Coffee bars are short of staff at busy hours. Operators want a small robot arm that works at a counter beside people. It takes a paper cup, carries a milk pitcher or portafilter, pours, swirls and hands the drink over. It must see where things stand, feel when something jams, and let go of nothing when the power fails.

The arm is a premium product: reliability comes before cost, but cost still counts. The bare arm also serves other trades, so only some of each year's arms get the coffee tooling, in small lots. Milk, steam and wet cloths are part of each day.

| Target or limit | Value |
|---|---|
| Volume | 2,000 arms a year |
| Payload, tooling included | 3 kg |
| Reach, base axis to tool face | 500 mm |
| Speed | tool 1 m/s at full reach; wrist 300°/s |
| Turning | base at least ±180°; tool without end about its own axis |
| Repeatability | ±0.1 mm |
| Mass with tooling | at most 14 kg |
| Power failure at rest | tool sinks at most 25 mm; grip is kept |
| Cup | 12 oz, 66 mm across where held |
| Portafilter handle | 24 to 28 mm |
| Pitcher handle | steel strip, about 20 × 2 mm |
| Protection | IP54 |
| Supply, from an existing cabinet | 48 V, 300 W at most, RS-485 |
| Counter plate, existing | four M6 on a 110 mm circle, two 5 mm dowels on the same circle |
| Tool face | ISO 9409-1-50-4-M6 |

The designer's answer:

## What the load does to each joint

The hardest static case is 3 kg held with the arm stretched level. I put the load's centre 100 mm beyond the tool face. The wrist's offsets then place it up to 210 mm from the first wrist axis, 423 mm from the elbow and 667 mm from the shoulder. The payload alone gives 3 × 9.81 × 0.667 = 20 Nm at the shoulder and 12 Nm at the elbow. Estimated link masses raise these to about 37 and 19 Nm.

## Choosing the layout

| Choice | Taken | Alternative, and why it loses |
|---|---|---|
| Kinematics | Six turning joints | A SCARA keeps its tool upright and can't pour without more wrist axes |
| Reduction | Strain wave gear, 101:1, on the joint's axis | A planetary gear with 3 arcmin of play moves the tool 500 × tan 0.05° = 0.44 mm; the limit is 0.1 |
| Holding without power | A pin that catches a slipping star | A spring-closed disc brake needs a magnet that overcomes its whole clamping force |
| Tool services | Hose to wrist 1, then inside | A hose all the way winds up when the tool turns without end |

The links measure 243.55 mm from shoulder to elbow and 213.2 mm on to the wrist. With 92.1 mm to the tool face that makes 549 mm in the arm's plane.

## Three sizes of one joint

Six different joints would mean six sets of tools and spares. I use one design in three sizes: Ø90 for base and shoulder, Ø75 for the elbow and Ø64 for the wrist. Each has a frameless motor, a gear with a crossed roller bearing, a brake, two encoders and its own drive board.

| | Base, shoulder | Elbow | Wrist |
|---|---|---|---|
| Worst static torque, Nm | 37 (shoulder) | 19 | 7 |
| Gear, mean limit, Nm | 49 | 14 | 8.9 |
| Drive's peak, Nm | 56 | 28 | 11 |
| Motor × 101 × 0.8, Nm | 65 | 36 | 16 |
| Speed, °/s | 180 | 180 | 360 |

The elbow can lift the full load at full stretch and hold it, with 19 Nm against the drive's 28. But it can't keep turning under it: the gear's 14 Nm limits the mean over all its turning. A large module could. It adds 0.28 kg in motor and gear alone, and makes the elbow Ø90. A barista's moves last seconds, but the brief's 3 kg has no time limit: the elbow must get the large module, which leaves two sizes of joint, and its neighbours and the shoulder's load must be worked out anew.

The base's output bearing also sees a tilting moment of about 40 Nm. That has to be confirmed against the supplier's rating.

The upper tube is Ø66 with a 56 bore. Its section modulus is 13,600 mm³, so 56 Nm gives 4 MPa in the body and about 16 at the seam's screw holes, where 6061-T6 bears 97 in fatigue. Strength doesn't set its size.

## Stopping without breaking a gear

A hard pin in a rigid wheel would send the full shock of each stop into the gear teeth. A spring therefore pushes the pin between the eight arms of a steel star that is clamped between two friction linings. In the large joint 57 N presses them at a mean radius of 16 mm: 2 × 0.35 × 57 × 0.016 = 0.64 Nm, or 64 Nm after the gear. The other sizes slip at 32 and 12 Nm. The gears' losses can raise the three to 80, 40 and 16 Nm. All lie above the static load and below the gears' momentary limits of 147, 70 and 25 Nm.

The motor turns at most 45° before an arm meets the pin, which is 0.45° at the joint. At full stretch the tool face lies up to 582, 339 and 126 mm from the shoulder, elbow and first wrist axes, so it sinks about (582 + 339 + 126) × 0.0078 = 8.2 mm before the pins catch. The clutches then slip as they stop the fall. Without gear friction the shoulder's alone slips by 37 × 0.0078 / (64 − 37) = 0.0107 rad, which is 6.2 mm more at the tool; elbow and wrist add 3.9 and 1.4 mm likewise, so just under 20 mm in all. Stars with four arms would double that to 39 mm, and the limit is 25. Linings with a friction of 0.30 would also use up the 25 mm, so each joint's slip torque must be checked as it is built. But at full speed the gaps between eight arms pass the pin in 1.4 ms or less, in which 0.3 N lifts its 1.3 g by only 0.2 mm. So when the power fails, the boards first brake the motors by shorting their windings; whether the pins then catch has to be tested. Both grippers have worm gears, which hold without current.

## Getting wires past turning joints

Every joint has a hollow shaft. In the first five joints, four supply and data wires pass through it loose, so that each twists by itself. At the base, 275 mm of free length takes one turn at 1,310° a metre, of the 2,500 that such wire bears. The fifth joint is tightest: 2,060 of 3,400 for its thinner wires. Slit grommets in the board keep the twist out of the plugs.

The tool's own line has eight circuits. It runs in an outside hose with loops at shoulder and elbow, and plugs into the lid of wrist 1. From there it lies beside the bus. At the last joint a twelve-circuit slip ring passes all of it. A second hose turns with the tool.

## Holding cups and handles

The cup fingers have silicone sleeves with an inner radius of 24 mm, tighter than the cup's 33. Roots and tips therefore touch first, at four places. The gripper's 0.35 Nm at about 44 mm from its pivot gives some 8 N in all, which is gentle on paper. But a full cup weighs 3.6 N and needs a friction of 0.45 even at rest; wet, it may slip and scald someone. The fingers need a lip under the cup's foot, and the cups raised stands to leave it room. Both have to be worked out from the foot's size and its height below the grip, which the brief doesn't give.

The second gripper opens from 7 to 31 mm. Its fingers have a vee for the portafilter and a tapered nick that wedges the edges of the pitcher's strip. A six-axis sensor of 200 N behind the tool face feels contact on top of the payload's 29 N. A camera looks out beside the grippers.

## Pieces and how they are made

| Pieces | Material | Process, and what it asks of the shape |
|---|---|---|
| Joint housings | Aluminium A380 | Die-cast: slides from lid, output and port; 1.2° draft; 0.5 mm left for machining seats |
| Elbow bend | Aluminium A356 | Gravity die casting on a sand core, since no slide can leave a quarter turn |
| Base, tubes, rear plates, tool flange | Aluminium 6061-T6 | Turned, with milled or drilled details |
| Output flanges, cable tubes | Stainless 303 | Turned |
| Rotor shafts | 42CrMo4 | Turned, hardened under the seals, ground |
| Brake hubs | 11SMnPb30 | Turned, two flats milled |
| Stars, pressure plates | Spring steel | Cut from flat stock |
| Lids | PP | Moulded, 2 mm wall, 1.5° draft |
| Seam rings, wear rings, lid gaskets | NBR, PTFE, foam | Moulded; turned; die-cut |
| Tool carrier | Resin | Printed: small lots don't repay a mould |
| Fingers, cup sleeves | 6061-T6, silicone | Milled; moulded onto the finger |

Motors, gears, bearings, solenoids, encoders, slip ring, force sensor, grippers and camera are bought.

## Seams, assembly and service

Links join by a 7.5 mm spigot in an 8 mm socket, with a clocking dowel and radial M3 screws. A rubber ring covers the screws. At each moving seam an O-ring presses a PTFE ring onto the output flange.

A joint is built from its housing outward. Seal and stator go in first, then the rotor with both bearings, the rear plate and the brake. Gear and output flange follow from the other end, and the board comes last. The joints are then bolted in a chain while the wires are threaded. Each seam gets its rubber ring as it is closed. Lids, tooling and hose finish the arm.

For service, three screws free a lid (on the lowest joint, two and the hose's post), and three more free the board. The lid stands on its own pillars, so a push on it doesn't move the encoder heads on the board.

## Check against the brief

| Target | Verdict |
|---|---|
| 2,000 a year | Processes suit it; not costed, which has to follow before release |
| 3 kg | Missed for nonstop moves at full stretch: elbow 19 Nm against 14. Holding and single moves are within its limits |
| 500 mm | Met: 549 mm in the arm's plane |
| 1 m/s; 300°/s | Met: π × 0.5 = 1.57 m/s from the base alone; 360°/s |
| Turning | Met: base ±360°, tool endless |
| ±0.1 mm | To be tested |
| 14 kg | Met by estimate: 12 kg, or 12.3 with the large elbow's motor and gear; its housing and neighbours are still to be added |
| Sink of 25 mm | Met by the sum at a lining friction of 0.35: 8 mm until the pins catch, and 20 mm with the clutches' slip if the gears had no friction; to be tested. The worm gears keep the grip |
| Cup | Fits; missed for a full, wet cup, which may slip; hold to be tested |
| Handles | Met by size: 31 mm opening; hold under load to be tested |
| IP54 | Open: the base has no seal on the counter and needs a gasket. The rest is to be tested, with steam on the resin carrier too |
| Supply | 48 V and RS-485: met for the bare arm if the cabinet has the soft start, 6.3 A fuse and braking resistor that the wiring counts on; the buyer must be asked. Missed for the tooling: grippers and camera also need 24 V and an Ethernet pair from the counter. A box there must make 24 V from the 48 V and turn the pictures into positions for the RS-485. For 300 W the controller limits joints that move together; to be tested |
| Counter and tool face | Met by size: four M6 and two 5 mm dowels on 110 mm; four M6 on 50 mm, 31.5 mm recess, 6 mm pin. The dowels' angle to the bolts, 45° as drawn, isn't in the brief and must be confirmed |

Weak spots that stay open:
- Near the ends of travel the hose's cables bend far more tightly than is usual, which shortens their life. The loops must grow, or the base's travel shrink toward ±180°, until the cables keep their least radius.
- The hose's slack stands out to about 370 mm behind the base's axis. Whether bars have that room is a question for the operators.
- The tool may brush the wrist's hose loop when it points back. The controller must bar those poses.
- There are no hard stops, so the controller must keep the links from meeting; its limits are to be tested.

The gravest is that a hand between two links could be crushed: both processors of a joint stop it at any unexpected torque, and the force on a trapped hand has to be measured against the 140 N of ISO/TS 15066, as has a blow from the moving tool against its own limits.

The model below doesn't have the large elbow, the base's gasket, the cup lips and stands or the counter box yet. The elbow, the gasket, the costing and the tests of torque stop, motor braking and stars hold up every arm's release, the lips, stands, box and hose only the tooling's.

design.py (build123d, millimetres) builds the pieces and their assembly, and ends with product, the parts list, where each made piece names the folder of its shop programs. Its other words: bodies: what moves as one, the first standing still; joins: how the copies of a body hold; joints: a tree, each at 0 in the pose drawn; stops: copies that meet at the end of a range; couples: gears, screws, belts and cables; springs: their two ends; order: each copy with the way it comes from, and how far; show: about six seconds of the product at work; stands: false if it is held, hung or bolted down; mounted: what a wall, door or bench holds; yearly: how many are made in a year; spec: the ratings, loads, sizes and flows of such a product; drives: what moves each axis; tools: tool points with their payload; harnesses: wires and cables with their ends, holds and runs, cut to length. Part 1 of 4:

FILE: design.py
"""Six-axis collaborative arm, 3 kg and 500 mm, with barista tooling."""
from collections import defaultdict
from functools import cache
from itertools import accumulate
from math import acos, asin, atan2, cos, degrees, hypot, radians, sin, tan

from build123d import *


SHOULDER_HEIGHT, UPPER_ARM, FOREARM = 151.85, 243.55, 213.2
WRIST_SIDE, WRIST_DROP, FLANGE_REACH = 131.05, 85.35, 92.1
UPPER_SIDE, FOREARM_SIDE = 120, 27  # the tubes' axes beside J1
FOLD_LIMIT = 160  # the elbow's module turns further, but the wrist then meets the shoulder
LEAN, FOLD, WRIST_TILT, WRIST_TURN, TOOL_ROLL = 20.3, 139, 5.5, 11, 36

# ---- Fits and making
LEAD = 0.5  # lead-in chamfers
EDGE = 0.3  # broken edges
SLIP = 0.04  # a pilot's play, off the spigot
PRESS = 0.03  # interference, on the shaft
BOND, RETAIN = 0.06, 0.02  # gaps for glue and for a bearing's retaining compound, on the diameter
STOCK = 0.5  # left on castings for machining
DRAFT = 1.2
M3_CLEAR, M3_SPOT, M3_SINK, M4_CLEAR, M6_CLEAR, M6_SPOT = 3.4, 6, 5.8, 4.5, 6.6, 11

# ---- Seams: a spigot in a socket, radial screws and a clocking dowel under a rubber ring
GAP = 0.5  # between a housing and what it turns
SPIGOT, SOCKET_DEPTH, SOCKET_WALL = 7.5, 8, 4.5
REBATE, BAND_PROUD, BAND_STRETCH = 1, 0.2, 1.2
SEAM_SCREW_AT, SEAM_THREAD, SEAM_DRILL = 3.3, 5.2, 6.4
DOWEL_D, DOWEL_LENGTH, DOWEL_AT, DOWEL_IN = 3, 8, 2.5, 4.7
NOTCH_W, NOTCH_DEPTH = 3.1, 4.5

# ---- Common to all joints
WALL, WEB, SEAT_WALL, RIB_W = 2.5, 6.5, 2.5, 6.5
COLLAR, SPLINE_PILOT, BRIM, FLEX_WALL = 3, 2, 2, 0.4
HEAD_SINK, TUBE_SEAT, TUBE_SHOULDER, TUBE_PITCH, TUBE_THREAD, NUT_T = 3.2, 7.5, 0.8, 0.5, 2.5, 1.5
GUIDE_W, GUIDE_FLOAT = 4, 0.3  # the cable tube's bearing in the brake hub
WEAR_H, WEAR_CORD, WEAR_SQUEEZE, WEAR_GROOVE_W, WEAR_GROOVE_AT = 2.8, 1, 0.2, 1.3, 1.4
GROMMET_LENGTH, GROMMET_LIP, GROMMET_GRIP, SEAL_GRIP, LIP_GRIP = 5, 1, 0.3, 0.2, 0.6
TRACK_RELIEF = 0.08  # off the shaft seal's track, so that the front bearing passes over it; within the h11 of DIN 3760
PLATE_T, PLATE_PILOT, PLATE_LIP, PLATE_THREAD, PLATE_DRILL = 4, 1.5, 1.5, 7, 8
WAVES, WAVE_GAP, WAVE_IN = 3, 1.5, 0.1  # wave springs: their fitted height, and how far they are drawn into what they press
WASHER_T, STAR_T, PRESSURE_T, PRESSURE_PLAY = 0.5, 1.5, 1, 0.2
STAR_ARMS, STAR_ARM_W = 8, 5
HUB_SLEEVE, HUB_FLANGE, HUB_COLLAR, HUB_FLAT = 10, 1.5, 1.5, 0.8
CODE_T, READ_GAP, READ_HEAD = 2.5, 0.6, (3, 6, 2.2)
SOLENOID_D, SOLENOID_H, SOLENOID_THREAD, SOLENOID_FOOT = 12, 10.5, (8, 0.75), 3.8
PIN_D, PIN_TAIL, PIN_TRAVEL, PIN_PLAY, PLUNGER_D, PLUNGER_AT, PLUNGER_H = 4, 2.5, 2.2, 0.06, 6, 3.5, 2.8
PIN_SPRING_D, PIN_SPRING_WIRE, PIN_SPRING_FITTED, PIN_SPRING_FREE = 3.4, 0.2, 4, 11
PILLAR_D, PILLAR_STUD, PILLAR_FOOT, PILLAR_RELIEF, PILLAR_COLLAR, PILLAR_FLATS, PILLAR_THREAD = 6, 4, 5, (3.1, 1.3), 4.2, 8, 9
STANDOFF, STANDOFF_AF, BOARD_T, BOARD_HOLE = 20, 5, 1.6, 3.2
BOARD_PILOT, BOARD_PILOT_H, BOARD_FLOAT = 4, 1.3, 0.2
SLIP_RING_PITCH, SLIP_RING_D, SLIP_RING_H, SLIP_RING_FLANGE, SLIP_RING_SHAFT = 20, 14, 14, 4.5, (6.2, 7)
POST_ANGLES, BOARD_ANGLES, RIB_ANGLES = (60, 180, 300), (40, 160, 280), (90, 210, 330)  # from the side port
BUS_ANGLE, MOTOR_ANGLE, BRAKE_ANGLE, SOLENOID_ANGLE = 0, 125, 235, 258
WIRE_NOTCH_W, WIRE_NOTCH_DEPTH, BUS_NOTCH_R, CENTRE_HOLE = 7, 5.5, 2, 9
RELIEF_AT, RELIEF_LIP, RELIEF_SLIT, BRAKE_GRIP, WRIST_GRIP = 2.7, 0.8, 0.1, 1.3, 3

# ---- Lids
LID_WALL, LID_DRAFT, LID_TILT, LIP_H, LIP_PROUD, LIP_DROP, LIP_PLAY = 2, 1.5, 4, 4, 1.7, 0.3, 0.4
LID_NOTCH, GASKET_T, GASKET_FITTED, GASKET_W = 6.6, 3, 2, 3.1
RIDGE_D, RIDGE_AT, RIDGE_TOP = 17, 30.5, 49  # down the far side of the elbow's lid


class Size:
    """One size of joint. Heights run along its axis from the side port's centre toward the lid."""

    def __init__(self, **sizes):
        self.__dict__.update(sizes)
        self.port_d = self.d - 1
        self.rebate_d = self.port_d - 2 * REBATE
        self.socket_d = self.port_d - 2 * SOCKET_WALL
        self.collar_d = self.socket_d + 2
        self.wear_d, self.roller_d, self.disc_d, self.pcd = self.d - 4, self.d - 6, self.d - 7, self.d - 13
        self.race_d = (self.pcd + self.spline_pcd) / 2
        self.stub_d, self.magnet_bore = self.shaft_d - 1, self.shaft_d + 3
        self.code_d, self.washer_d, self.seat_d = self.slow_d + 10, self.sleeve_d + 8, self.bearing_d + RETAIN
        self.tube_bore, self.tube_body, self.track_d = self.tube_d - 2, self.tube_d + TUBE_SHOULDER, self.stub_d - 0.1
        self.rib_r, self.hub_af = self.stator_d / 2 + 4.5, self.sleeve_d - 2 * HUB_FLAT
        self.pin_r = (self.boss_d + SOLENOID_D + 1) / 2
        self.heads = {"Output": ((self.slow_d - READ_HEAD[0]) / 2, 0), "Motor": ((self.code_d - READ_HEAD[0]) / 2, 270)}  # radius and angle
        edge = self.disc_d / 2 - WIRE_NOTCH_DEPTH - self.plug_in
        self.sockets = {"J1": (self.code_d / 2 + 1.5, 180), "J2": (edge, BUS_ANGLE), "J3": (edge, MOTOR_ANGLE), "J4": (edge, BRAKE_ANGLE)}  # shaft, port, motor, brake
        self.seam_angles = [360 / self.screws * (k + 0.5) for k in range(self.screws)]
        self.spline_angles = [360 / self.screws * k for k in range(self.screws)]
        self.gear_angles = [RIB_ANGLES[0] + 360 / self.gear_screws * (k + 0.5) for k in range(self.gear_screws)]
        self.mouth = -self.end
        self.seam = self.mouth - GAP
        self.spline = self.seam + COLLAR - SPLINE_PILOT
        self.tip = self.spline - self.seal_w + GAP
        self.roller = self.spline + self.spline_w
        self.brim = self.roller + GAP + self.roller_w
        self.web = self.brim + BRIM
        self.floor = self.web + WEB
        self.front = self.floor - self.bearing_w
        self.seal = self.front - GAP - self.seal_w
        self.nose = self.seal - 2
        self.stator = self.floor + GAP + self.winding
        self.rear = self.stator + self.stack + self.winding + 1
        self.plate = self.rear + PLATE_PILOT
        self.deck = self.plate + PLATE_T
        self.board = self.deck + STANDOFF
        self.code = self.board - READ_HEAD[2] - READ_GAP - CODE_T
        self.clutch = self.code - HUB_FLANGE
        self.star = self.clutch - WASHER_T - STAR_T
        self.wave = self.star - WASHER_T - PRESSURE_T - WAVE_GAP
        self.clip_at, self.groove_w = self.wave - PRESSURE_T - self.clip_t - self.clutch, self.clip_t + 0.1  # DIN 471, under the hub's flange
        self.tube = self.spline - TUBE_SEAT
        self.guide = self.code - GUIDE_W
        self.tube_length = self.code + CODE_T + NUT_T - self.tube
        self.lid_seat = self.board + BOARD_T + self.headroom
        self.pillar = (self.lid_seat - self.deck, STANDOFF_AF + 0.2, PILLAR_COLLAR, LID_WALL)


LARGE = Size(name="Large", d=90, end=59.5, port=60, blend=6, band=8.5, rim=36, slope=19, top=54, crown=7,
             gear=20, pitch_d=51, spline_d=68, spline_w=8, spline_pcd=60, roller_w=12, screws=10, gear_screws=12,
             bearing="6805", shaft_d=25, bearing_d=37, bearing_w=7, ring_d=28.8, seal_d=32, seal_w=4, nose_d=43, boss_d=41,
             stator_d=64, stator_bore=40, stack=15, winding=4.5, shaft_bore=20, headroom=25, plug_in=10,
             guide_bearing="6703", tube_d=17, guide_d=23, nut_af=20, slow_d=30, cam_seal_d=32, bus_notch=7, bus_grip=2.6,
             sleeve_d=28, groove_d=26.6, clip_t=1.5, preload_t=0.5, clutch_t=0.4, clutch_newtons=57, clutch_free=2.4)
MEDIUM = Size(name="Medium", d=75, end=50, port=54, blend=7, band=7, rim=30.5, slope=22, top=55, crown=9,
              gear=14, pitch_d=36, spline_d=52, spline_w=6, spline_pcd=44, roller_w=12, screws=8, gear_screws=9,
              bearing="6803", shaft_d=17, bearing_d=26, bearing_w=5, ring_d=19.9, seal_d=23, seal_w=3, nose_d=30, boss_d=31,
              stator_d=50, stator_bore=30, stack=14, winding=4.5, shaft_bore=13.5, headroom=18, plug_in=8,
              guide_bearing="6701", tube_d=12, guide_d=18, nut_af=14, slow_d=23, cam_seal_d=22, bus_notch=7, bus_grip=2.6,
              sleeve_d=22, groove_d=21, clip_t=1.2, preload_t=0.35, clutch_t=0.25, clutch_newtons=35, clutch_free=2.7)
SMALL = Size(name="Small", d=64, end=44.85, port=40, blend=4, band=7, rim=27.5, slope=13, top=45, crown=6.5,
             gear=11, pitch_d=28, spline_d=42, spline_w=6, spline_pcd=35, roller_w=8, screws=6, gear_screws=6,
             bearing="6802", shaft_d=15, bearing_d=24, bearing_w=5, ring_d=17.9, seal_d=21, seal_w=3, nose_d=25, boss_d=28,
             stator_d=38, stator_bore=25, stack=12, winding=3.5, shaft_bore=11.5, headroom=12, plug_in=6.5,
             guide_bearing="6700", tube_d=10, guide_d=15, nut_af=12, slow_d=21, cam_seal_d=20, bus_notch=13, bus_grip=2.2,
             sleeve_d=18, groove_d=17, clip_t=1.2, preload_t=0.3, clutch_t=0.18, clutch_newtons=16, clutch_free=2.3)
LONG_PORT = WRIST_SIDE - FOREARM_SIDE + SMALL.seam  # the neck of wrist 2

# ---- Base
BASE_D, BASE_RIM, BASE_NECK, BASE_H = 128, 24, 76, SHOULDER_HEIGHT + LARGE.seam
BASE_PCD, POCKET_FLOOR, POCKET_R, POCKET_ANGLE, BOLT_SINK = 110, 20, 6.5, 120, 5.5
BOLT_SEAT = POCKET_FLOOR - BOLT_SINK
BASE_BORE, BASE_PIN_D, BASE_PIN_DEPTH = 66, 5, 8
EARTH_ROOM, EARTH_Z, EARTH_R, EARTH_THREAD = 92, 7, 39.5, 10
INLET_Z, INLET_FLAT, INLET_THREAD, INLET_DEPTH, INLET_BORE = 11, 62.5, 16, 12, 14.5

# ---- Tubes and elbow bend
UPPER_D, UPPER_BORE, UPPER_LENGTH = 66, 56, UPPER_ARM - LARGE.port - MEDIUM.port
BEND_RISE, BEND_REACH, BEND_WALL, BEND_STOCK = UPPER_SIDE - FOREARM_SIDE + MEDIUM.seam, 50, 5.5, 1
FORE_D, FORE_BORE, FORE_LENGTH = 54, 45, FOREARM - BEND_REACH - SMALL.port
FLARE_RIM, FLARE_R, BIG_FLARE, SMALL_FLARE = 3, 4, 12, 5

# ---- Tool flange, ISO 9409-1-50-4-M6; depths from the J6 seam
FLANGE_D, FLANGE_PCD, FLANGE_RECESS, FLANGE_RECESS_DEPTH, FLANGE_PIN, FLANGE_PIN_LENGTH = 63, 50, 31.5, 6, 6, 14
FLANGE_FACE, FLANGE_RIM, FLANGE_HUB = FLANGE_REACH + SMALL.seam, 6.5, 59
LEDGE, LEDGE_D, SENSOR_FLOOR, SENSOR_AT, SENSOR_D, SENSOR_H = 21, 38, 23.5, 27, 38, 10
SENSOR_PCD, SENSOR_HUB_PCD, SENSOR_LEAD_R, SENSOR_LEAD_D = 30, 20, 6.5, 5
SENSOR_PILOT, SENSOR_PIN_ANGLES = 2, (90, 270)
DIAMOND_D, DIAMOND_LAND, DIAMOND_FLANK, DIAMOND_SHANK = 2.97, 1, 30, 3.3  # the sensor's pins: head, width of its lands, angle of its flats, length of the shank
DIAMOND_SEAT = DOWEL_D - 0.02  # reamed for a press fit on the m6 shank
TOOL_BOARD_D, TOOL_BOARD_PCD, TOOL_BOARD_FLAT, PIN_RELIEF = 52, 44, 24.5, 12
LAND_D, LAND_H, LEDGE_RELIEF_D, LEDGE_RELIEF_R = 7, 1, 53, 4.5  # the tool board's three lands, and the pocket round them
FLANGE_T = FLANGE_FACE - SENSOR_AT - SENSOR_H
FLANGE_SKIRT, FLANGE_THREAD, FLANGE_DRILL, FLANGE_PIN_DEPTH = 7.5, 9, 11, 7.5  # blind, so that no hole passes the seal
ORING, ORING_GROOVE_D, ORING_GROOVE_W, ORING_AT = (56, 2), 56.8, 2.65, 14.3
IO_ANGLE, IO_AT, IO_FLAT, IO_FLAT_W = 180, 14.5, 30, 12
TOOL_SOCKETS = {"J1": ((0, -19), 90), "J2": ((-6, 0), 180), "J3": ((22.5, 0), 180)}  # bus, tool socket, sensor: place, and the way each faces

# ---- Tooling: z runs out from the tool face, x toward the cup
ADAPTER_D, ADAPTER_T, ADAPTER_SPIGOT, ADAPTER_BORE, ADAPTER_CHAMFER = 70, 9, 3, 24, 2
CARRIER_D, CARRIER_BACK, CARRIER_FRONT, CARRIER_FLAT, CARRIER_SEAT, CARRIER_RIM_R = 76, -2, 71, 28, 46, 2.5
CARRIER_WALL, CARRIER_HUB_WALL, CARRIER_FLOOR, CARRIER_PAD_T, PRINT_PLAY = 2, 4, 3, 5, 0.2
CARRIER_SCREW_ANGLES = (60, 120, 180, 240)
# The carrier's outline where it leaves the round, as x and y: along the flat, round the cuff and over the gripper's seat.
CARRIER_HUB = ((-31, -22), (-25, -29), (-17, -34), (-5, -38), (8, -37), (17, -34), (24, -31), (30, -30), (36, -29), (42, -26), (45, -20), (46, -12), (46, -3), (46, 7), (42, 16), (33, 25))
CARRIER_WAIST = ((-33, -22), (-26, -28), (-17, -28), (-5, -28), (7, -28), (17, -28), (24, -29), (30, -33), (37, -35), (43, -32), (46, -25), (46, -15), (46, -4), (46, 7), (43, 16), (33, 25))
CARRIER_NOSE = ((-33, -22), (-26, -28), (-17, -28), (-5, -28), (5, -28), (12, -28), (17, -28), (21, -27), (24, -25), (26, -22), (28, -16), (28, -9), (28, -1), (28, 7), (27, 15), (24, 24))
CARRIER_SWELL, CARRIER_SHOULDER = (4, 20), (45, 63)  # z: from hub to waist, and from waist to nose
CUFF_AT, CUFF_END, CUFF_KNEE, CUFF_LEAN = (36, -25), 48, 12, (26, 35)  # the mouth leans out, and round toward the gripper
CUFF_D, CUFF_BORE, CUFF_LENGTH, CUFF_BLEND = 23, 17, 19, 4
CUFF_TIES, CUFF_TIE, CUFF_WINDOW, CUFF_BAR = (5, 8), (2.5, 1), (4.5, 6.5), 10
DRAIN_ANGLE, DRAIN_Z = 150, 40
ANCHOR_AT, ANCHOR_PITCH = (-11, 33), 16  # x and z on the carrier's flat
ANCHOR_W, ANCHOR_WAIST, ANCHOR_TUNNEL, ANCHOR_SEAT, TOOL_PLATE_T, TOOL_CABLE_D = 24, 7, 3, 3, 6, 3
PLINTH = ((0, 43, 25, 10), (4, 46, 27, 10), (12, 50, 28, 8), (22, 51, 28, 7))  # the cup gripper's body: height, length, width, corner
PLINTH_LIP, PLINTH_CROWN, PLINTH_EDGE, PLINTH_RIB, PLINTH_RIB_ANGLES = 15.5, 21, 1, (11, 1.2, 0.3), (-45, 0, 45)
JAW, JAW_GAP, JAW_SCREW_PITCH, JAW_PLAY = (20, 21, 11), 1, 7, 0.2
JAW_PIVOT, JAW_HEIGHT, JAW_SWING, JAW_HUB_W, JAW_PIN = 7, 17.5, 35, 10, 4  # the cup gripper's jaws swing
CUP_HOLES, CUP_FOOT, M5_SOCKET, M5_HOLE = (34.5, 8), 6.5, (7, 6), 8
HANDLE_BODY, HANDLE_DECK, HANDLE_HOLES, HANDLE_THREAD, HANDLE_PORT, HANDLE_STEM = (68, 40, 25), 19, (54, 26), 5, (0, -8, 0), 10
JAW_STROKE, SLIDER, SLIDER_RIB, SLIDER_RAIL, JAW_RACK = 12, (21, 15, 6), 2, 5, (27, 2.5, 3)
PLATE_MOUNTS = ((-14, -15, 0), (16, -15, 0), (16, 3, 0), (0, 3, 0))  # where the gripper's plate lies on the carrier's floor
CUP_GRIPPER_Z, HANDLE_GRIPPER_AT = 24, (-12, 24)
FINGER_W, FINGER_LEG, FINGER_TOE, FINGER_CORE, FINGER_R, FINGER_CENTRE, FINGER_TO = 15, 6, 6, 6, 32, (-10, 33), 55
SLEEVE_WALL, SLEEVE_W, SLEEVE_ROUND, SLEEVE_FROM, SLEEVE_FLARE = 5, 27, 6, 0.5, -16
SLEEVE_KEY_D, SLEEVE_KEY_ANGLES = 2.5, (0, 45)  # holes that the silicone runs through
CUP_GRIP = 27  # degrees open, where root and tip of both fingers touch a 12 oz cup
HANDLE_FINGER, HANDLE_BACK, HANDLE_GAP = 46, ((22, 22), (12, 37)), 7
HANDLE_SCREW_AT, HANDLE_SCREW_PITCH, HANDLE_FOOT = 17, 9, 15.5
VEE_AT, VEE_W, VEE_DEPTH, VEE_R = 30, 16, 4.5, 3.2  # takes a portafilter's handle of 24 to 30
NICK_AT, NICK_W, NICK_DEPTH, NICK_ANGLE = 42, 3.2, 4.5, 30  # wedges the edge of a pitcher's strip handle
CAMERA_AT, CAMERA, CAMERA_R, CAMERA_WALL, CAMERA_BACK_T = (24, -21), (76, 48, 23), 4, 3, 3
CAMERA_SCREWS, CAMERA_POCKET_R, CAMERA_MOUNTS = (68, 40), 14, ((-28, 6), (-4, 17))
LENS_X, LENS_D, LENS_LENGTH, LENS_BORE, FILTER_D, FILTER_SEAT = 10, 47, 24, 38, 43, 3
DOOR, DOOR_SEAM, LENS_BLEND, CAMERA_DIMPLE = (1.5, 24, 12), (2, 0.5), 4, (-32, 17, 4, 1.5)  # the dimple in its side: x, z, diameter, depth
CAMERA_GASKET_T, CAMERA_GASKET_FITTED = 0.5, 0.4
BOOT_D = 11

# ---- Hose fittings
HOSE_D, STRAP_W, STRAP_T = 16.2, 4.8, 1.3  # the 16.6 hose, as the saddles squeeze it
SADDLE_W, SADDLE_WALL, SADDLE_RISE, SADDLE_DRAFT, STRAP_PLAY = 11, 2, 6.5, 1, 0.3
SADDLE_FOOT, SADDLE_CROWN = (2.6, 11, 8.2), 8  # under the strap, across the tube, high; radius under the strap
UPPER_EYE, FOREARM_EYE, WRIST_EYE = (10, 0, 0), (0, 60, 22), (34, -10, 0)  # skew, dip and height of stem: each eye points along its loop
UPPER_STRAP, FOREARM_STRAP, WRIST_STRAP = (137, 25), (70, -10), (132, 18)  # distance from the joint, angle round the tube
# The tool line's two M8 sockets, IEC 61076-2-104, and the hose's angled plugs
LINE_THREAD, LINE_HOLE, LINE_SOCKET, LINE_FLANGE, LINE_NUT, LINE_NOSE = (10, 0.75), 10.2, 4.5, (12, 1.5), (12, 2), (8, 4)
PLUG_D, PLUG_NUT, PLUG_RISE, PLUG_REACH, PLUG_CUFF, PLUG_GRIP = 11, 3, 12, 19, 20, 10
LINE_IN_AT, LINE_OUT_ANGLE, LINE_OUT_AT, LINE_OUT_TURN = (0, -13), -80, 13.5, 95
POST_D, POST_H, POST_SPACER, BUFFER_D, BUFFER_H = 14, 42, 10, 15, 10


# ======== Sketches and features that many pieces share
class R(float):
    """A corner's radius; a plain number is a chamfer."""


def section(*corners):
    """Half section of a round piece about Z. Corners are (diameter, z), with a chamfer or R(radius) if broken."""
    with BuildSketch(Plane.XZ) as half:
        Polygon(*[(d / 2, z) for d, z, *_ in corners], align=None)
        for d, z, size in (c for c in corners if len(c) == 3):
            corner = half.vertices().sort_by_distance((d / 2, z, 0))[0]
            (fillet if isinstance(size, R) else chamfer)(corner, float(size))
    return half.sketch


def turned(half):
    with BuildPart() as piece:
        revolve(half, Axis.Z)
    return piece.part


def ring(bore, outside, height, edge=0):
    with BuildPart() as piece:
        with BuildSketch():
            Circle(outside / 2)
            Circle(bore / 2, mode=Mode.SUBTRACT)
        extrude(amount=height)
        if edge:
            chamfer(piece.edges().filter_by(GeomType.CIRCLE), edge)
    return piece.part


UP = (Align.CENTER, Align.CENTER, Align.MIN)
DOWN = (Align.CENTER, Align.CENTER, Align.MAX)
FLIP = Rot(180, 0, 0)


def polar(r, angle, z=0):
    return (r * cos(radians(angle)), r * sin(radians(angle)), z)


def circle_of(pcd, angles, z=0):
    return [polar(pcd / 2, a, z) for a in angles]


def radial(r, angle, z):
    """A place on a round face, with its z pointing outward."""
    return Rot(0, 0, angle) * Pos(r, 0, z) * Rot(0, 90, 0)


def taper(length, angle=DRAFT):
    """What draft takes off a diameter over this length."""
    return 2 * length * tan(radians(angle))


def sloped(z, angle):
    """A plane through z on the axis that rises toward +x."""
    return Plane(origin=(0, 0, z), x_dir=(cos(radians(angle)), 0, sin(radians(angle))), z_dir=(-sin(radians(angle)), 0, cos(radians(angle))))


def seam_screw_seats(s):
    """In a seam's frame, z = 0 is the socket's face and the spigot points to -z."""
    return [radial(s.rebate_d / 2, a, -SEAM_SCREW_AT) for a in s.seam_angles]


@cache
def sunk_hole():
    """For an ISO 14581 M3 head, through a thin wall."""
    return turned(section((0, 0.2), (M3_SINK + 0.4, 0.2), (M3_CLEAR, (M3_CLEAR - M3_SINK) / 2), (M3_CLEAR, -SOCKET_WALL), (0, -SOCKET_WALL)))


@cache
def socket_cut(s):
    """All that is machined away at a seam's socket: face, bore, rebate, dowel notch and sunk screw holes."""
    with BuildPart() as cut:
        revolve(section((0, 2), (s.d + 6, 2), (s.d + 6, -s.band), (s.rebate_d, -s.band), (s.rebate_d, 0),
                        (s.socket_d, 0, EDGE), (s.socket_d, -SOCKET_DEPTH), (0, -SOCKET_DEPTH)), Axis.Z)
        with Locations((s.socket_d / 2, 0, -NOTCH_DEPTH)):
            Box(2 * SOCKET_WALL, NOTCH_W, NOTCH_DEPTH + 1, align=UP)
        with Locations(*seam_screw_seats(s)):
            add(sunk_hole())
    return cut.part


@cache
def spigot_holes(s):
    """The tapped holes and the dowel's seat in a seam's spigot."""
    with BuildPart() as cut:
        with Locations(*[radial(s.socket_d / 2, a, -SEAM_SCREW_AT) for a in s.seam_angles]):
            Cylinder(1.5, SEAM_THREAD, align=DOWN)
            Cylinder(1.25, SEAM_DRILL, align=DOWN)
        with Locations(radial(s.socket_d / 2, 0, -DOWEL_AT)):
            Cylinder(DOWEL_D / 2, SEAM_THREAD, align=DOWN)
    return cut.part


def port_seam(port):
    """The frame of the seam at a side port."""
    return Pos(port, 0, 0) * Rot(0, 90, 0)


# ======== Joint housings: die-cast tees
@cache
def housing_skin(s, port):
    with BuildPart() as skin:
        with Locations((0, 0, s.mouth - STOCK)):
            Cylinder(s.d / 2, s.end + s.d, align=UP, rotation=(0, 0, 180))
        Cylinder(s.port_d / 2, port + STOCK, align=UP, rotation=(0, 90, 0))
        fillet(skin.edges().filter_by(GeomType.BSPLINE), s.blend)
        split(bisect_by=sloped(s.rim, s.slope), keep=Keep.BOTTOM)
    return skin.part


def barrel_bore(s, z):
    return s.d - 2 * WALL - taper(s.rim + 5 - z)


@cache
def motor_room(s):
    """What the slide from the lid's side forms: the barrel, the stator's seat on three ribs, and the bearing's hole."""
    crest, height = s.plate + STOCK, s.plate + STOCK - s.floor
    outside, bore = s.stator_d + 2 * SEAT_WALL, s.stator_d - 2 * STOCK
    bearing, seal, shaft = s.bearing_d - 2 * STOCK, s.seal_d - 2 * STOCK, s.shaft_d + 2
    with BuildPart() as room:
        revolve(section((0, s.top), (barrel_bore(s, s.top), s.top), (barrel_bore(s, s.floor), s.floor, R(1)),
                        (outside + taper(height), s.floor, R(1)), (outside, crest), (bore, crest), (bore - taper(height), s.floor, R(0.8)),
                        (bearing, s.floor), (bearing - 0.5, s.front + STOCK), (seal, s.front + STOCK), (seal - 0.4, s.seal + STOCK),
                        (shaft + 0.3, s.seal + STOCK), (shaft, s.nose), (0, s.nose)), Axis.Z)
        with BuildSketch(Plane.XY.offset(crest)):
            with PolarLocations(s.stator_d / 2 + 1, len(RIB_ANGLES), RIB_ANGLES[0]):
                Rectangle(s.d / 4, RIB_W, align=(Align.MIN, Align.CENTER))
        extrude(amount=-height - 1, taper=-DRAFT, mode=Mode.SUBTRACT)
    return room.part


@cache
def gear_room(s):
    """What the slide from the output's side forms: the gear's seat, and the nose that holds the shaft seal."""
    bore, pad = s.roller_d - 2 * STOCK, s.web - STOCK
    return turned(section((0, s.mouth - 2), (bore, s.mouth - 2), (bore - taper(pad - s.mouth), pad, R(0.8)), (s.pcd - 8, pad),
                          (s.pcd - 10, s.web + STOCK), (s.nose_d + 0.6, s.web + STOCK, R(0.8)), (s.nose_d, s.nose), (0, s.nose)))


@cache
def port_room(s, port):
    """What the slide from the port's side forms, up to the barrel."""
    bore = s.socket_d - 2 * STOCK
    with BuildPart() as room:
        Cone((bore - taper(port)) / 2, bore / 2, port + 2, align=UP, rotation=(0, 90, 0))
        revolve(section((0, s.top), (barrel_bore(s, s.top), s.top), (barrel_bore(s, s.floor + 2), s.floor + 2), (s.d - 2, s.floor + 1.5),
                        (s.d - 2, s.mouth), (0, s.mouth)), Axis.Z, mode=Mode.SUBTRACT)
    return room.part


def housing(s, port):
    with BuildPart() as tee:
        add(housing_skin(s, port))
        for room in (motor_room(s), gear_room(s), port_room(s, port)):
            add(room, mode=Mode.SUBTRACT)
        # output end: face, the wear ring's recess, the gear's seat
        revolve(section((s.pcd - 12, s.mouth - 2), (s.d + 2, s.mouth - 2), (s.d + 2, s.mouth), (s.wear_d, s.mouth, EDGE), (s.wear_d, s.seam + COLLAR),
                        (s.roller_d, s.seam + COLLAR, EDGE), (s.roller_d, s.web), (s.pcd - 12, s.web)), Axis.Z, mode=Mode.SUBTRACT)
        # seats of rear plate, stator, front bearing and seal
        revolve(section((0, s.plate + 1), (s.disc_d + 0.3, s.plate + 1), (s.disc_d + 0.3, s.plate), (s.stator_d, s.plate, LEAD), (s.stator_d, s.stator),
                        (s.bearing_d + 2 * LEAD, s.stator), (s.bearing_d + 2 * LEAD, s.floor), (s.seat_d, s.floor - LEAD), (s.seat_d, s.front),
                        (s.seal_d, s.front), (s.seal_d, s.seal), (0, s.seal)), Axis.Z, mode=Mode.SUBTRACT)
        with Locations(*circle_of(s.pcd, s.gear_angles, s.web)):
            Cylinder(1.5, WEB + 1, align=UP, mode=Mode.SUBTRACT)
        with Locations(*circle_of(2 * s.rib_r, RIB_ANGLES, s.plate)):
            Cylinder(1.5, PLATE_THREAD, align=DOWN, mode=Mode.SUBTRACT)
            Cylinder(1.25, PLATE_DRILL, align=DOWN, mode=Mode.SUBTRACT)
        with Locations(port_seam(port)):
            add(socket_cut(s), mode=Mode.SUBTRACT)
    return tee.part


# ======== Lids
@cache
def lid_dome(s, inset):
    """The lid's outside with its three screw notches, or, inset by a wall, its inside."""
    low = s.rim - s.d / 2 * tan(radians(s.slope)) - 3
    height, d = s.top + 5 - low, s.d + 0.6 - 2 * inset
    with BuildPart() as dome:
        with Locations((0, 0, low)):
            Cone(d / 2, (d - taper(height, LID_DRAFT)) / 2, height, align=UP)
        split(bisect_by=sloped(s.top - inset, LID_TILT), keep=Keep.BOTTOM)
        fillet(dome.faces().sort_by(Axis.Z)[-1].edges(), s.crown - inset)
        if s is MEDIUM and not inset:
            with Locations((-RIDGE_AT, 0)):
                add(turned(section((0, low), (RIDGE_D, low), (RIDGE_D - taper(RIDGE_TOP - low, 2), RIDGE_TOP, R(7)), (0, RIDGE_TOP))))
        with BuildSketch(Plane.XY.offset(s.lid_seat + LID_WALL - inset)):
            with PolarLocations(s.pcd / 2 + 6, len(POST_ANGLES), POST_ANGLES[0]):
                SlotCenterToCenter(12, LID_NOTCH + 1.6 * inset)
        extrude(amount=14, taper=-2, mode=Mode.SUBTRACT)
    return dome.part


@cache
def lid_skin(s):
    with BuildPart() as skin:
        Cone(s.d / 2 + LIP_PROUD + 0.5, s.d / 2 + LIP_PROUD + 0.5 - taper(s.top + 5, 0.8) / 2, s.top + 5, align=UP)
        split(bisect_by=sloped(s.rim + LIP_H, s.slope), keep=Keep.BOTTOM)
        fillet(skin.faces().filter_by(GeomType.PLANE).sort_by(Axis.Z)[-1].edges(), 1)
        add(lid_dome(s, 0))
        split(bisect_by=sloped(s.rim - LIP_DROP, s.slope), keep=Keep.TOP)
    return skin.part


@cache
def lid_room(s):
    """The lid's inside, and the step that takes the gasket and the housing's rim."""
    with BuildPart() as room:
        Cylinder(s.d / 2 + LIP_PLAY, s.top + 5, align=UP)
        split(bisect_by=sloped(s.rim, s.slope).offset(GASKET_FITTED), keep=Keep.BOTTOM)
        add(lid_dome(s, LID_WALL))
        with Locations(*circle_of(s.pcd, POST_ANGLES, s.lid_seat)):
            Cylinder((PILLAR_COLLAR + 0.2) / 2, LID_WALL, align=UP)
    return room.part


def lid(s):
    with BuildPart() as cap:
        add(lid_skin(s))
        add(lid_room(s), mode=Mode.SUBTRACT)
    return cap.part


LINE_IN = sloped(SMALL.top, LID_TILT).location * Pos(LINE_IN_AT)


def make_socket_lid():
    """The lid of wrist 1 takes the tool line's socket"""
    with BuildPart() as cap:
        add(lid(SMALL))
        with Locations(LINE_IN):
            Hole(LINE_HOLE / 2, 2 * LID_WALL)
    return cap.part


def gasket(s):
    long, short = s.d / 2 / cos(radians(s.slope)), s.d / 2
    with BuildPart() as seal:
        with BuildSketch():
            Ellipse(long, short)
            Ellipse(long - GASKET_W, short - GASKET_W, mode=Mode.SUBTRACT)
        extrude(amount=GASKET_T)
    return seal.part


def flat_ring(s):
    return ring(s.rebate_d - BAND_STRETCH, s.port_d + 2 * BAND_PROUD, s.band)


# ======== Inside a joint: made pieces
def wear_ring_section(s):
    """The joint's outer seal. The O-ring in its groove seals in the housing, and presses it onto the flange's collar."""
    bore, outside = s.collar_d, s.wear_d - 0.2
    return section((bore, 0), (outside, 0), (outside, WEAR_H), (bore, WEAR_H))


def wear_groove_d(s):
    return s.wear_d - 2 * (WEAR_CORD - WEAR_SQUEEZE)


def wear_ring(s):
    with BuildPart() as seal:
        revolve(wear_ring_section(s), Axis.Z)
        with Locations((0, 0, WEAR_GROOVE_AT - WEAR_GROOVE_W / 2)):
            add(ring(wear_groove_d(s), s.wear_d, WEAR_GROOVE_W), mode=Mode.SUBTRACT)
    return seal.part


def output_flange_section(s):
    """z = 0 is the shoulder that the next link stops on."""
    spigot, pocket, seat = s.socket_d - SLIP, COLLAR - SPLINE_PILOT, COLLAR - SPLINE_PILOT - TUBE_SEAT
    return section((s.tube_bore, -SPIGOT, EDGE), (spigot, -SPIGOT, LEAD), (spigot, 0), (s.collar_d, 0), (s.collar_d, COLLAR, LEAD),
                   (s.spline_d, COLLAR, LEAD), (s.spline_d, pocket), (s.cam_seal_d, pocket, EDGE), (s.cam_seal_d, pocket - s.seal_w),
                   (s.tube_body, pocket - s.seal_w, EDGE), (s.tube_body, seat), (s.tube_bore, seat))


def output_flange(s):
    with BuildPart() as flange:
        revolve(output_flange_section(s), Axis.Z)
        with Locations(*[Pos(p) * FLIP for p in circle_of(s.spline_pcd, s.spline_angles, -SPIGOT)]):
            CounterBoreHole(M3_CLEAR / 2, M3_SPOT / 2, HEAD_SINK)
        add(spigot_holes(s), mode=Mode.SUBTRACT)
    return flange.part


def cable_tube_section(s):
    """Its nut clamps the encoder ring and the guide bearing against the shoulder."""
    body, shoulder = s.tube_body + PRESS, s.guide - s.tube
    return section((s.tube_bore, 0, EDGE), (body, 0, EDGE), (body, shoulder), (s.tube_d, shoulder), (s.tube_d, s.tube_length, EDGE), (s.tube_bore, s.tube_length, EDGE))


def rotor_seats(s):
    """Diameter and upper end of each step: inner seal, wave generator, shaft seal, front bearing, shoulder, collar, magnets, shoulder, rear bearing, brake hub."""
    stub, journal, shoulder = s.stub_d + PRESS, s.shaft_d + 0.01, s.shaft_d + 2
    return [(s.track_d, s.spline + GAP), (stub, s.roller), (s.shaft_d - TRACK_RELIEF, s.front - GAP), (journal, s.floor), (shoulder, s.stator - 2), (s.magnet_bore + 1.5, s.stator),
            (s.magnet_bore - BOND, s.stator + s.stack), (shoulder, s.rear), (journal, s.clutch - HUB_SLEEVE), (stub, s.guide - GAP)]


def rotor_shaft_section(s, grind=0):
    """grind: what the lathe leaves on the diameters of the six ground seats."""
    (track, z0), (stub, z1), (lip, z2), (journal, z3), (shoulder, z4), (collar, z5), (magnets, z6), (_, z7), (_, z8), (_, z9) = rotor_seats(s)
    track, stub, lip, journal = track + grind, stub + grind, lip + grind, journal + grind
    return section((s.shaft_bore, s.tip), (track, s.tip, EDGE + grind / 2), (track, z0), (stub, z0 + GAP), (stub, z1),
                   (lip, z1 + 1), (lip, z2), (journal, z2 + GAP), (journal, z3), (shoulder, z3), (shoulder, z4),
                   (collar, z4), (collar, z5), (magnets, z5), (magnets, z6), (shoulder, z6 + 1), (shoulder, z7), (journal, z7),
                   (journal, z8 - 1), (stub, z8), (stub, z9, EDGE + grind / 2), (s.shaft_bore, z9))


def rear_plate_section(s):
    """z = 0 is the face that lies on the stator's seat."""
    pocket, pilot = s.bearing_w + WAVE_GAP - PLATE_PILOT, s.stator_d - SLIP
    return section((s.seat_d, -PLATE_PILOT, LEAD), (pilot, -PLATE_PILOT, EDGE), (pilot, 0), (s.disc_d, 0, EDGE), (s.disc_d, PLATE_T, EDGE), (s.boss_d, PLATE_T),
                   (s.boss_d, pocket + PLATE_LIP, LEAD), (s.bearing_d - 5, pocket + PLATE_LIP), (s.bearing_d - 5, pocket), (s.seat_d, pocket))


def plate_slots(s):
    """Angle and inner radius of the slots for the bus and the motor's leads."""
    return [(BUS_ANGLE, s.stator_d / 2 + 2), (MOTOR_ANGLE, s.boss_d / 2 + 0.5 if s is SMALL else s.stator_d / 2 - 7)]


def rear_plate(s):
    with BuildPart() as plate:
        revolve(rear_plate_section(s), Axis.Z)
        with Locations(*circle_of(2 * s.rib_r, RIB_ANGLES)):
            Hole(M3_CLEAR / 2)
        with Locations(*circle_of(s.pcd, BOARD_ANGLES + POST_ANGLES)):
            Hole(PILLAR_STUD / 2)
        with Locations(polar(s.pin_r, SOLENOID_ANGLE)):
            Hole(SOLENOID_THREAD[0] / 2)
        with BuildSketch():
            for angle, r in plate_slots(s):
                with PolarLocations(r + 15, 1, angle):
                    SlotOverall(30, WIRE_NOTCH_W)
        extrude(amount=10, both=True, mode=Mode.SUBTRACT)
    return plate.part


BOARD_POST = (STANDOFF, PILLAR_D - 0.2, BOARD_PILOT - SLIP, BOARD_PILOT_H)


def pillar_section(height, shoulder, collar, rise):
    """It carries a lid or a board on its shoulder. The collar goes right through a lid, so that screw or hose post bears on steel; in a board it is the pilot, and stops short."""
    top = height + rise
    return section((0, -PILLAR_FOOT), (PILLAR_STUD, -PILLAR_FOOT, LEAD), (PILLAR_STUD, 0), (PILLAR_D, 0), (PILLAR_D, height - 2), (shoulder, height),
                   (collar, height), (collar, top, 0.2), (0, top))


def pillar(height, shoulder, collar, rise):
    with BuildPart() as post:
        revolve(pillar_section(height, shoulder, collar, rise), Axis.Z)
        with Locations((0, 0, -PILLAR_RELIEF[1])):
            add(ring(PILLAR_RELIEF[0], PILLAR_D, PILLAR_RELIEF[1]), mode=Mode.SUBTRACT)
        with Locations((0, 0, height - PILLAR_FLATS)), GridLocations(STANDOFF_AF + 2, 0, 2, 1):
            Box(2, PILLAR_D, PILLAR_FLATS, align=UP, mode=Mode.SUBTRACT)
        with Locations((0, 0, height + rise)):
            Hole(1.5, PILLAR_THREAD)
            Hole(1.25, PILLAR_THREAD + 1)
    return post.part


def brake_hub_section(s):
    """z = 0 is the flange's friction face. The collar above it centres the motor's encoder ring, and the guide bearing floats in its bore."""
    top, collar, seat, floor = HUB_FLANGE + HUB_COLLAR, s.slow_d + 3 - BOND, s.guide_d + 0.01, HUB_FLANGE - GUIDE_W - GUIDE_FLOAT
    return section((s.stub_d, -HUB_SLEEVE, 0.2), (s.sleeve_d - 0.1, -HUB_SLEEVE, EDGE), (s.sleeve_d - 0.1, 0), (s.code_d, 0), (s.code_d, HUB_FLANGE, EDGE),
                   (collar, HUB_FLANGE), (collar, top, EDGE), (s.slow_d + 1, top), (s.slow_d + 1, HUB_FLANGE), (seat, HUB_FLANGE, EDGE), (seat, floor), (s.stub_d, floor))


def brake_hub(s):
    with BuildPart() as hub:
        revolve(brake_hub_section(s), Axis.Z)
        with Locations((0, 0, s.clip_at)):
            add(ring(s.groove_d, s.sleeve_d + 1, s.groove_w), mode=Mode.SUBTRACT)
        with Locations((0, 0, s.star - s.clutch)), GridLocations(0, s.hub_af + 2, 1, 2):
            Box(s.sleeve_d, 2, HUB_SLEEVE, align=DOWN, mode=Mode.SUBTRACT)
    return hub.part


def pressure_plate(s):
    """The hub's two flats drive it. One lies on each side of the clutch spring, so that only the linings ever slip."""
    with BuildPart() as plate:
        with BuildSketch():
            Circle(s.washer_d / 2)
        extrude(amount=PRESSURE_T)
        with BuildSketch():
            Circle((s.sleeve_d + PRESSURE_PLAY) / 2)
            Rectangle(s.washer_d, s.hub_af + PRESSURE_PLAY, mode=Mode.INTERSECT)
        extrude(amount=PRESSURE_T, mode=Mode.SUBTRACT)
    return plate.part


def brake_star(s):
    root, tip = s.pin_r - STAR_ARM_W, s.pin_r + 1.2
    with BuildPart() as star:
        with BuildSketch() as outline:
            Circle(root)
            with PolarLocations(0, STAR_ARMS):
                Rectangle(tip, STAR_ARM_W, align=(Align.MIN, Align.CENTER))
            fillet(outline.vertices(), 1)
            Circle(s.sleeve_d / 2 + 0.1, mode=Mode.SUBTRACT)
        extrude(amount=STAR_T)
    return star.part


def slip_ring_holes(s):
    """The small board also takes the slip ring."""
    return circle_of(SLIP_RING_PITCH, (90, 270)) if s is SMALL else []


def drive_board(s):
    """The first post's collar locates it, and the third's clocks it in a fork. The lid's pillars pass clear through its notches."""
    pilot, loose, clock = map(Vector, circle_of(s.pcd, BOARD_ANGLES))
    away = (clock - pilot).normalized()
    with BuildPart() as board:
        with BuildSketch():
            Circle(s.disc_d / 2)
            Circle(CENTRE_HOLE / 2, mode=Mode.SUBTRACT)
            for angle, width in ((BUS_ANGLE, s.bus_notch), (BRAKE_ANGLE, WIRE_NOTCH_W)):
                with PolarLocations(s.disc_d / 2, 1, angle):
                    RectangleRounded(2 * WIRE_NOTCH_DEPTH, width, BUS_NOTCH_R, mode=Mode.SUBTRACT)
            with PolarLocations(s.pcd / 2 + 3, len(POST_ANGLES), POST_ANGLES[0]):
                SlotCenterToCenter(6, PILLAR_D + 2 * GAP, mode=Mode.SUBTRACT)
            with PolarLocations(s.disc_d / 2, 1, MOTOR_ANGLE):
                SlotOverall(2 * WIRE_NOTCH_DEPTH, WIRE_NOTCH_W, mode=Mode.SUBTRACT)
            SlotCenterPoint(clock + away * BOARD_PILOT, clock - away * BOARD_FLOAT, BOARD_PILOT, mode=Mode.SUBTRACT)
            for at, d in ((pilot, BOARD_PILOT), (loose, BOARD_PILOT + BOARD_FLOAT), *((p, 2.2) for p in slip_ring_holes(s))):
                with Locations(at):
                    Circle(d / 2, mode=Mode.SUBTRACT)
        extrude(amount=BOARD_T)
    return board.part


def friction_washer(s):
    return ring(s.sleeve_d, s.washer_d, WASHER_T)


# ======== Inside a joint: bought units
def bolted_ring(bore, outside, height, pcd, angles, hole):
    with BuildPart() as piece:
        add(ring(bore, outside, height, EDGE))
        with Locations(*circle_of(pcd, angles)):
            Hole(hole / 2)
    return piece.part


def circular_spline(s):
    return bolted_ring(s.pitch_d + 0.2, s.spline_d - SLIP, s.spline_w, s.spline_pcd, s.spline_angles, M3_CLEAR)


def roller_inner(s):
    return bolted_ring(s.pitch_d + 1.5, s.race_d - 0.1, s.roller_w, s.spline_pcd, s.spline_angles, 3)


def roller_outer(s):
    return bolted_ring(s.race_d, s.roller_d - SLIP, s.roller_w, s.pcd, s.gear_angles, M3_CLEAR)


def flexspline(s):
    """A hat: z = 0 is the underside of its brim."""
    bore, tip, rim = s.pitch_d - 2 * FLEX_WALL, s.spline + GAP - s.brim, s.pcd - 6
    with BuildPart() as hat:
        revolve(section((bore, tip), (s.pitch_d, tip), (s.pitch_d, 0.8), (rim, 0.8), (rim, 0), (s.roller_d - SLIP, 0), (s.roller_d - SLIP, BRIM, EDGE),
                        (rim, BRIM), (rim, 0.8 + FLEX_WALL), (bore, 0.8 + FLEX_WALL)), Axis.Z)
        with Locations(*circle_of(s.pcd, s.gear_angles)):
            Hole(M3_CLEAR / 2)
    return hat.part

def wave_generator(s):
    d, w = s.pitch_d - 2 * FLEX_WALL - 0.1, s.spline_w - 1
    return turned(section((s.stub_d, 0), (d - 7, 0), (d - 7, 0.8), (d - 2, 0.8), (d - 2, 0), (d, 0, EDGE), (d, w, EDGE), (d - 2, w), (d - 2, w - 0.8),
                          (d - 7, w - 0.8), (d - 7, w), (s.stub_d, w)))


def stator(s):
    """z = 0 is the lower end of the stack; the windings stand out at both ends."""
    inner, outer, low, high = s.stator_bore + 1.5, s.stator_d - 3, -s.winding, s.stack + s.winding
    return turned(section((s.stator_bore, 0), (inner, 0), (inner, low, 1), (outer, low, 1), (outer, 0), (s.stator_d - BOND, 0), (s.stator_d - BOND, s.stack),
                          (outer, s.stack), (outer, high, 1), (inner, high, 1), (inner, s.stack), (s.stator_bore, s.stack)))


def rotor_magnets(s):
    return ring(s.magnet_bore, s.stator_bore - 1, s.stack)


def race(seat, track, width, edge):
    """One ring of a ball bearing, from its seat to its track."""
    return turned(section((seat, 0, edge), (track, 0), (track, width / 2 - 0.8), (track + 1.6, width / 2), (track, width / 2 + 0.8), (track, width), (seat, width, edge)))


def bearing_inner(s):
    return race(s.shaft_d, s.ring_d, s.bearing_w, EDGE)


def bearing_outer(s):
    return race(s.bearing_d, s.ring_d + 0.1, s.bearing_w, EDGE)


def wave_spring(bore, outside, thickness):
    """It fills a gap from z = 0 up."""
    rise = (WAVE_GAP + 2 * WAVE_IN - thickness) / 2
    with BuildLine() as rims:
        for d in (bore, outside):
            Spline(*[polar(d / 2, a, rise * (1 + cos(radians(WAVES * a))) - WAVE_IN) for a in range(0, 360, 15)], periodic=True)
    with BuildPart() as spring:
        extrude(Face.make_surface_from_curves(*rims.edges()), amount=thickness, dir=(0, 0, 1))
    return spring.part


def preload_spring(s):
    return wave_spring(s.bearing_d - 4, s.bearing_d - 0.5, s.preload_t)


def clutch_spring(s):
    return wave_spring(s.sleeve_d + 0.2, s.washer_d, s.clutch_t)


def guide_inner(s):
    return race(s.tube_d, s.tube_d + 2, GUIDE_W, 0.1)


def guide_outer(s):
    return race(s.guide_d, s.tube_d + 2.1, GUIDE_W, 0.1)


def tube_nut(s):
    with BuildPart() as nut:
        with BuildSketch():
            RegularPolygon(s.nut_af / 2, 6, major_radius=False)
            Circle(s.tube_d / 2, mode=Mode.SUBTRACT)
        extrude(amount=NUT_T)
    return nut.part


def o_ring(bore, cord):
    with BuildPart() as seal:
        Torus((bore + cord) / 2, cord / 2)
    return seal.part


def joint_o_ring(s):
    return o_ring(s.wear_d - 2 * WEAR_CORD, WEAR_CORD)


def grommet(s):
    """It lines an end of the cable tube, which lies toward -z."""
    bore, shank = s.tube_bore - 2, s.tube_bore + GROMMET_GRIP
    return turned(section((bore, -GROMMET_LENGTH), (shank, -GROMMET_LENGTH, LEAD), (shank, 0), (s.tube_d, 0), (s.tube_d, GROMMET_LIP), (bore, GROMMET_LIP, R(1))))


GROMMET_LAYERS = ((-RELIEF_LIP, RELIEF_LIP, RELIEF_LIP / 2), (0, BOARD_T, GROMMET_GRIP / 2), (BOARD_T, 1, RELIEF_LIP))  # barb, neck and lip: z, height, beyond the opening


def relief_grommet(notch, grip):
    """Slit, so that it goes round the laid wires; the board's notch shuts it. x = 0 is the board's rim."""
    with BuildPart() as relief:
        for z, height, more in GROMMET_LAYERS:
            with BuildSketch(Plane.XY.offset(z)):
                RectangleRounded(2 * (WIRE_NOTCH_DEPTH + more), notch + 2 * more, BUS_NOTCH_R + more)
            extrude(amount=height)
        split(bisect_by=Plane.YZ.offset(-GAP), keep=Keep.BOTTOM)
        with Locations((-RELIEF_AT, 0)):
            Hole(grip / 2)
            Box(WIRE_NOTCH_DEPTH, RELIEF_SLIT, 10, align=(Align.MAX, Align.CENTER, Align.CENTER), mode=Mode.SUBTRACT)
    return relief.part


def centre_grommet(grip):
    """Slit likewise. It holds the bus on the joint's axis, clear of the cable tube."""
    with BuildPart() as relief:
        for z, height, more in GROMMET_LAYERS:
            with Locations((0, 0, z)):
                Cylinder(CENTRE_HOLE / 2 + more, height, align=UP)
        Hole(grip / 2)
        Box(RELIEF_SLIT, CENTRE_HOLE, 10, align=(Align.CENTER, Align.MIN, Align.CENTER), mode=Mode.SUBTRACT)
    return relief.part


def motor_encoder_ring(s):
    return ring(s.slow_d + 3, s.code_d, CODE_T, EDGE)


def output_encoder_ring(s):
    """Its boss stands on the guide bearing's inner ring."""
    bore, boss = s.tube_d + 0.01, s.tube_d + 1.6
    return turned(section((bore, 0), (boss, 0), (boss, GAP), (s.slow_d, GAP), (s.slow_d, CODE_T), (bore, CODE_T)))


def lip_seal(shaft, seat, width):
    """The grease lies toward -z."""
    lip, outside = shaft - LIP_GRIP, seat + SEAL_GRIP
    return turned(section((lip, 0), (shaft + 2, 0), (shaft + 2, width - 1), (seat - 2, width - 1), (seat - 2, 0), (outside, 0, EDGE), (outside, width), (shaft + 1, width), (lip, 1)))


def shaft_seal(s):
    return lip_seal(s.shaft_d, s.seal_d, s.seal_w)


def inner_seal(s):
    return lip_seal(s.stub_d, s.cam_seal_d, s.seal_w)


def retaining_ring(s):
    with BuildPart() as clip:
        with BuildSketch():
            Circle(s.sleeve_d / 2 + 2.5)
            Circle(s.groove_d / 2, mode=Mode.SUBTRACT)
            Rectangle(s.sleeve_d, 2, align=(Align.MIN, Align.CENTER), mode=Mode.SUBTRACT)
        extrude(amount=s.clip_t)
    return clip.part


def make_solenoid():
    """It guides its pin at both ends, in the nose and in the threaded foot."""
    foot, tail, nose, bore = SOLENOID_THREAD[0], PIN_TAIL + PIN_PLAY, PIN_D + PIN_PLAY, PLUNGER_D + 0.2
    roof, pocket, floor = PLUNGER_AT + PLUNGER_H + PIN_TRAVEL, PIN_SPRING_D + 0.3, PLUNGER_AT - PIN_SPRING_FITTED
    return turned(section((tail, -SOLENOID_FOOT), (foot, -SOLENOID_FOOT), (foot, 0), (SOLENOID_D, 0), (SOLENOID_D, SOLENOID_H, LEAD), (nose, SOLENOID_H),
                          (nose, roof), (bore, roof), (bore, PLUNGER_AT), (pocket, PLUNGER_AT), (pocket, floor), (tail, floor)))


def make_brake_pin():
    end, top = 0.1 - SOLENOID_FOOT, PLUNGER_AT + PLUNGER_H
    return turned(section((0, end), (PIN_TAIL, end), (PIN_TAIL, PLUNGER_AT), (PLUNGER_D, PLUNGER_AT), (PLUNGER_D, top), (PIN_D, top), (PIN_D, SOLENOID_H, EDGE), (0, SOLENOID_H)))


def make_pin_spring():
    return ring(PIN_SPRING_D - 2 * PIN_SPRING_WIRE, PIN_SPRING_D, PIN_SPRING_FITTED)


def make_read_head():
    with BuildPart() as head:
        Box(*READ_HEAD, align=DOWN)
    return head.part


def standoff(length, stud):
    with BuildPart() as post:
        with BuildSketch():
            RegularPolygon(STANDOFF_AF / 2, 6, major_radius=False, rotation=30)
        extrude(amount=length)
        Cylinder(1.5, stud, align=DOWN)
        with Locations((0, 0, length)):
            Hole(1.5, 7)
    return post.part


def make_slip_ring_case():
    """It stands on the board's tracks, so it must insulate."""
    with BuildPart() as case:
        with BuildSketch():
            SlotCenterToCenter(SLIP_RING_PITCH, 5, rotation=90)
        extrude(amount=SLIP_RING_FLANGE)
        Cylinder(SLIP_RING_D / 2, SLIP_RING_H, align=UP)
        Cylinder(4.05, SLIP_RING_H - 1, align=UP, mode=Mode.SUBTRACT)
        with GridLocations(0, SLIP_RING_PITCH, 1, 2):
            Hole(1)
    return case.part


def make_slip_ring_rotor():
    d, length = SLIP_RING_SHAFT
    return turned(section((0, -length), (d, -length, LEAD), (d, 0), (8, 0), (8, SLIP_RING_H - 1.2), (0, SLIP_RING_H - 1.2)))


# ======== Standard parts
HEADS = {2: (3.8, 1.5), 3: (5.5, 2.5), 4: (7, 3), 6: (10, 5)}  # ISO 4762: head, key


def keyed(half, key, top, depth):
    with BuildPart() as screw:
        revolve(half, Axis.Z)
        with BuildSketch(Plane.XY.offset(top)):
            RegularPolygon(key / 2, 6, major_radius=False)
        extrude(amount=-depth, mode=Mode.SUBTRACT)
    return screw.part


def cap_screw(d, length):
    head, key = HEADS[d]
    return keyed(section((0, -length), (d, -length), (d, 0), (head, 0), (head, d, d / 10), (0, d)), key, d, d / 2)


def button_screw(length):
    """ISO 7380 M3."""
    return keyed(section((0, -length), (3, -length), (3, 0), (5.7, 0), (5.7, 0.3), (4.6, 1.15), (2.8, 1.65), (0, 1.65)), 2, 1.65, 1.1)


def sunk_screw(d, length):
    """ISO 10642."""
    return keyed(section((0, -length), (d, -length), (d, -0.62 * d), (2.24 * d, 0), (0, 0)), 2 * d / 3, 0, d / 3)


def make_seam_screw():
    """ISO 14581 M3 x 8; z = 0 is the countersink's rim."""
    top = (6.3 - M3_SINK) / 2
    return keyed(section((0, top - 8), (3, top - 8), (3, top - 1.65), (5.5, top - 0.4), (5.5, top), (0, top)), 2.4, top, 0.8)


def dowel(d, length):
    return turned(section((0, 0), (d, 0, EDGE), (d, length, EDGE), (0, length)))


def make_diamond_pin():
    """z = 0 is the end of its round shank. The head bears on two lands, toward +y and -y, and is free along x."""
    land = (DIAMOND_D ** 2 - DIAMOND_LAND ** 2) ** 0.5 / 2
    x = DIAMOND_LAND / 2 + land * tan(radians(DIAMOND_FLANK))
    y = x / tan(radians(DIAMOND_FLANK))
    with BuildPart() as pin:
        revolve(section((0, 0), (DOWEL_D, 0, EDGE), (DOWEL_D, DIAMOND_SHANK), (DIAMOND_D, DIAMOND_SHANK), (DIAMOND_D, DOWEL_LENGTH, LEAD), (0, DOWEL_LENGTH)), Axis.Z)
        with BuildSketch(Plane.XY.offset(DIAMOND_SHANK)):
            Circle(DOWEL_D)
            Polygon((x, 0), (0, y), (-x, 0), (0, -y), align=None, mode=Mode.SUBTRACT)
        extrude(amount=DOWEL_LENGTH, mode=Mode.SUBTRACT)
    return pin.part


# ======== Base, tubes and elbow bend
BOLT_ANGLES = (45, 135, 225, 315)
BASE_SEAM = Pos(0, 0, BASE_H) * Rot(0, 0, -90)
EARTH = Pos(EARTH_R, 0, EARTH_Z) * FLIP  # masked from the anodising


def base_section():
    s, neck = LARGE, BASE_H - LARGE.band
    return section((BASE_BORE, EARTH_Z, LEAD), (EARTH_ROOM, EARTH_Z), (EARTH_ROOM, 0, LEAD), (BASE_D, 0, LEAD), (BASE_D, BASE_RIM, R(30)),
                   (s.d - 0.5, BASE_NECK, R(30)), (s.d - 0.5, neck), (s.rebate_d, neck),
                   (s.rebate_d, BASE_H), (s.socket_d, BASE_H, EDGE), (s.socket_d, BASE_H - SOCKET_DEPTH), (BASE_BORE, BASE_H - SOCKET_DEPTH, LEAD))


def bolt_pocket():
    """A vee with a round nose about the bolt on +x."""
    apex = BASE_PCD / 2 - POCKET_R / sin(radians(POCKET_ANGLE / 2))
    out, side, _ = polar(40, POCKET_ANGLE / 2)
    with BuildSketch() as vee:
        Polygon((apex, 0), (apex + out, -side), (apex + out, side), align=None)
        fillet(vee.vertices().sort_by(Axis.X)[0], POCKET_R)
    return vee.sketch


def make_base():
    with BuildPart() as base:
        revolve(base_section(), Axis.Z)
        with BuildSketch(Plane.XY.offset(POCKET_FLOOR)):
            with PolarLocations(0, len(BOLT_ANGLES), BOLT_ANGLES[0]):
                add(bolt_pocket())
        extrude(amount=BASE_H, mode=Mode.SUBTRACT)
        with Locations(*circle_of(BASE_PCD, BOLT_ANGLES, POCKET_FLOOR)):
            CounterBoreHole(M6_CLEAR / 2, M6_SPOT / 2, BOLT_SINK)
        with GridLocations(BASE_PCD, 0, 2, 1):
            Hole(BASE_PIN_D / 2, BASE_PIN_DEPTH)
        with Locations(EARTH):
            Hole(2, EARTH_THREAD)
            Hole(1.65, EARTH_THREAD + 1.5)
        with Locations(radial(INLET_FLAT, 90, INLET_Z)):
            Box(60, 60, 5, align=UP, mode=Mode.SUBTRACT)
            Hole(INLET_THREAD / 2, INLET_DEPTH)
            Hole(INLET_BORE / 2, 35)
        with Locations(BASE_SEAM):
            add(socket_cut(LARGE), mode=Mode.SUBTRACT)
    return base.part
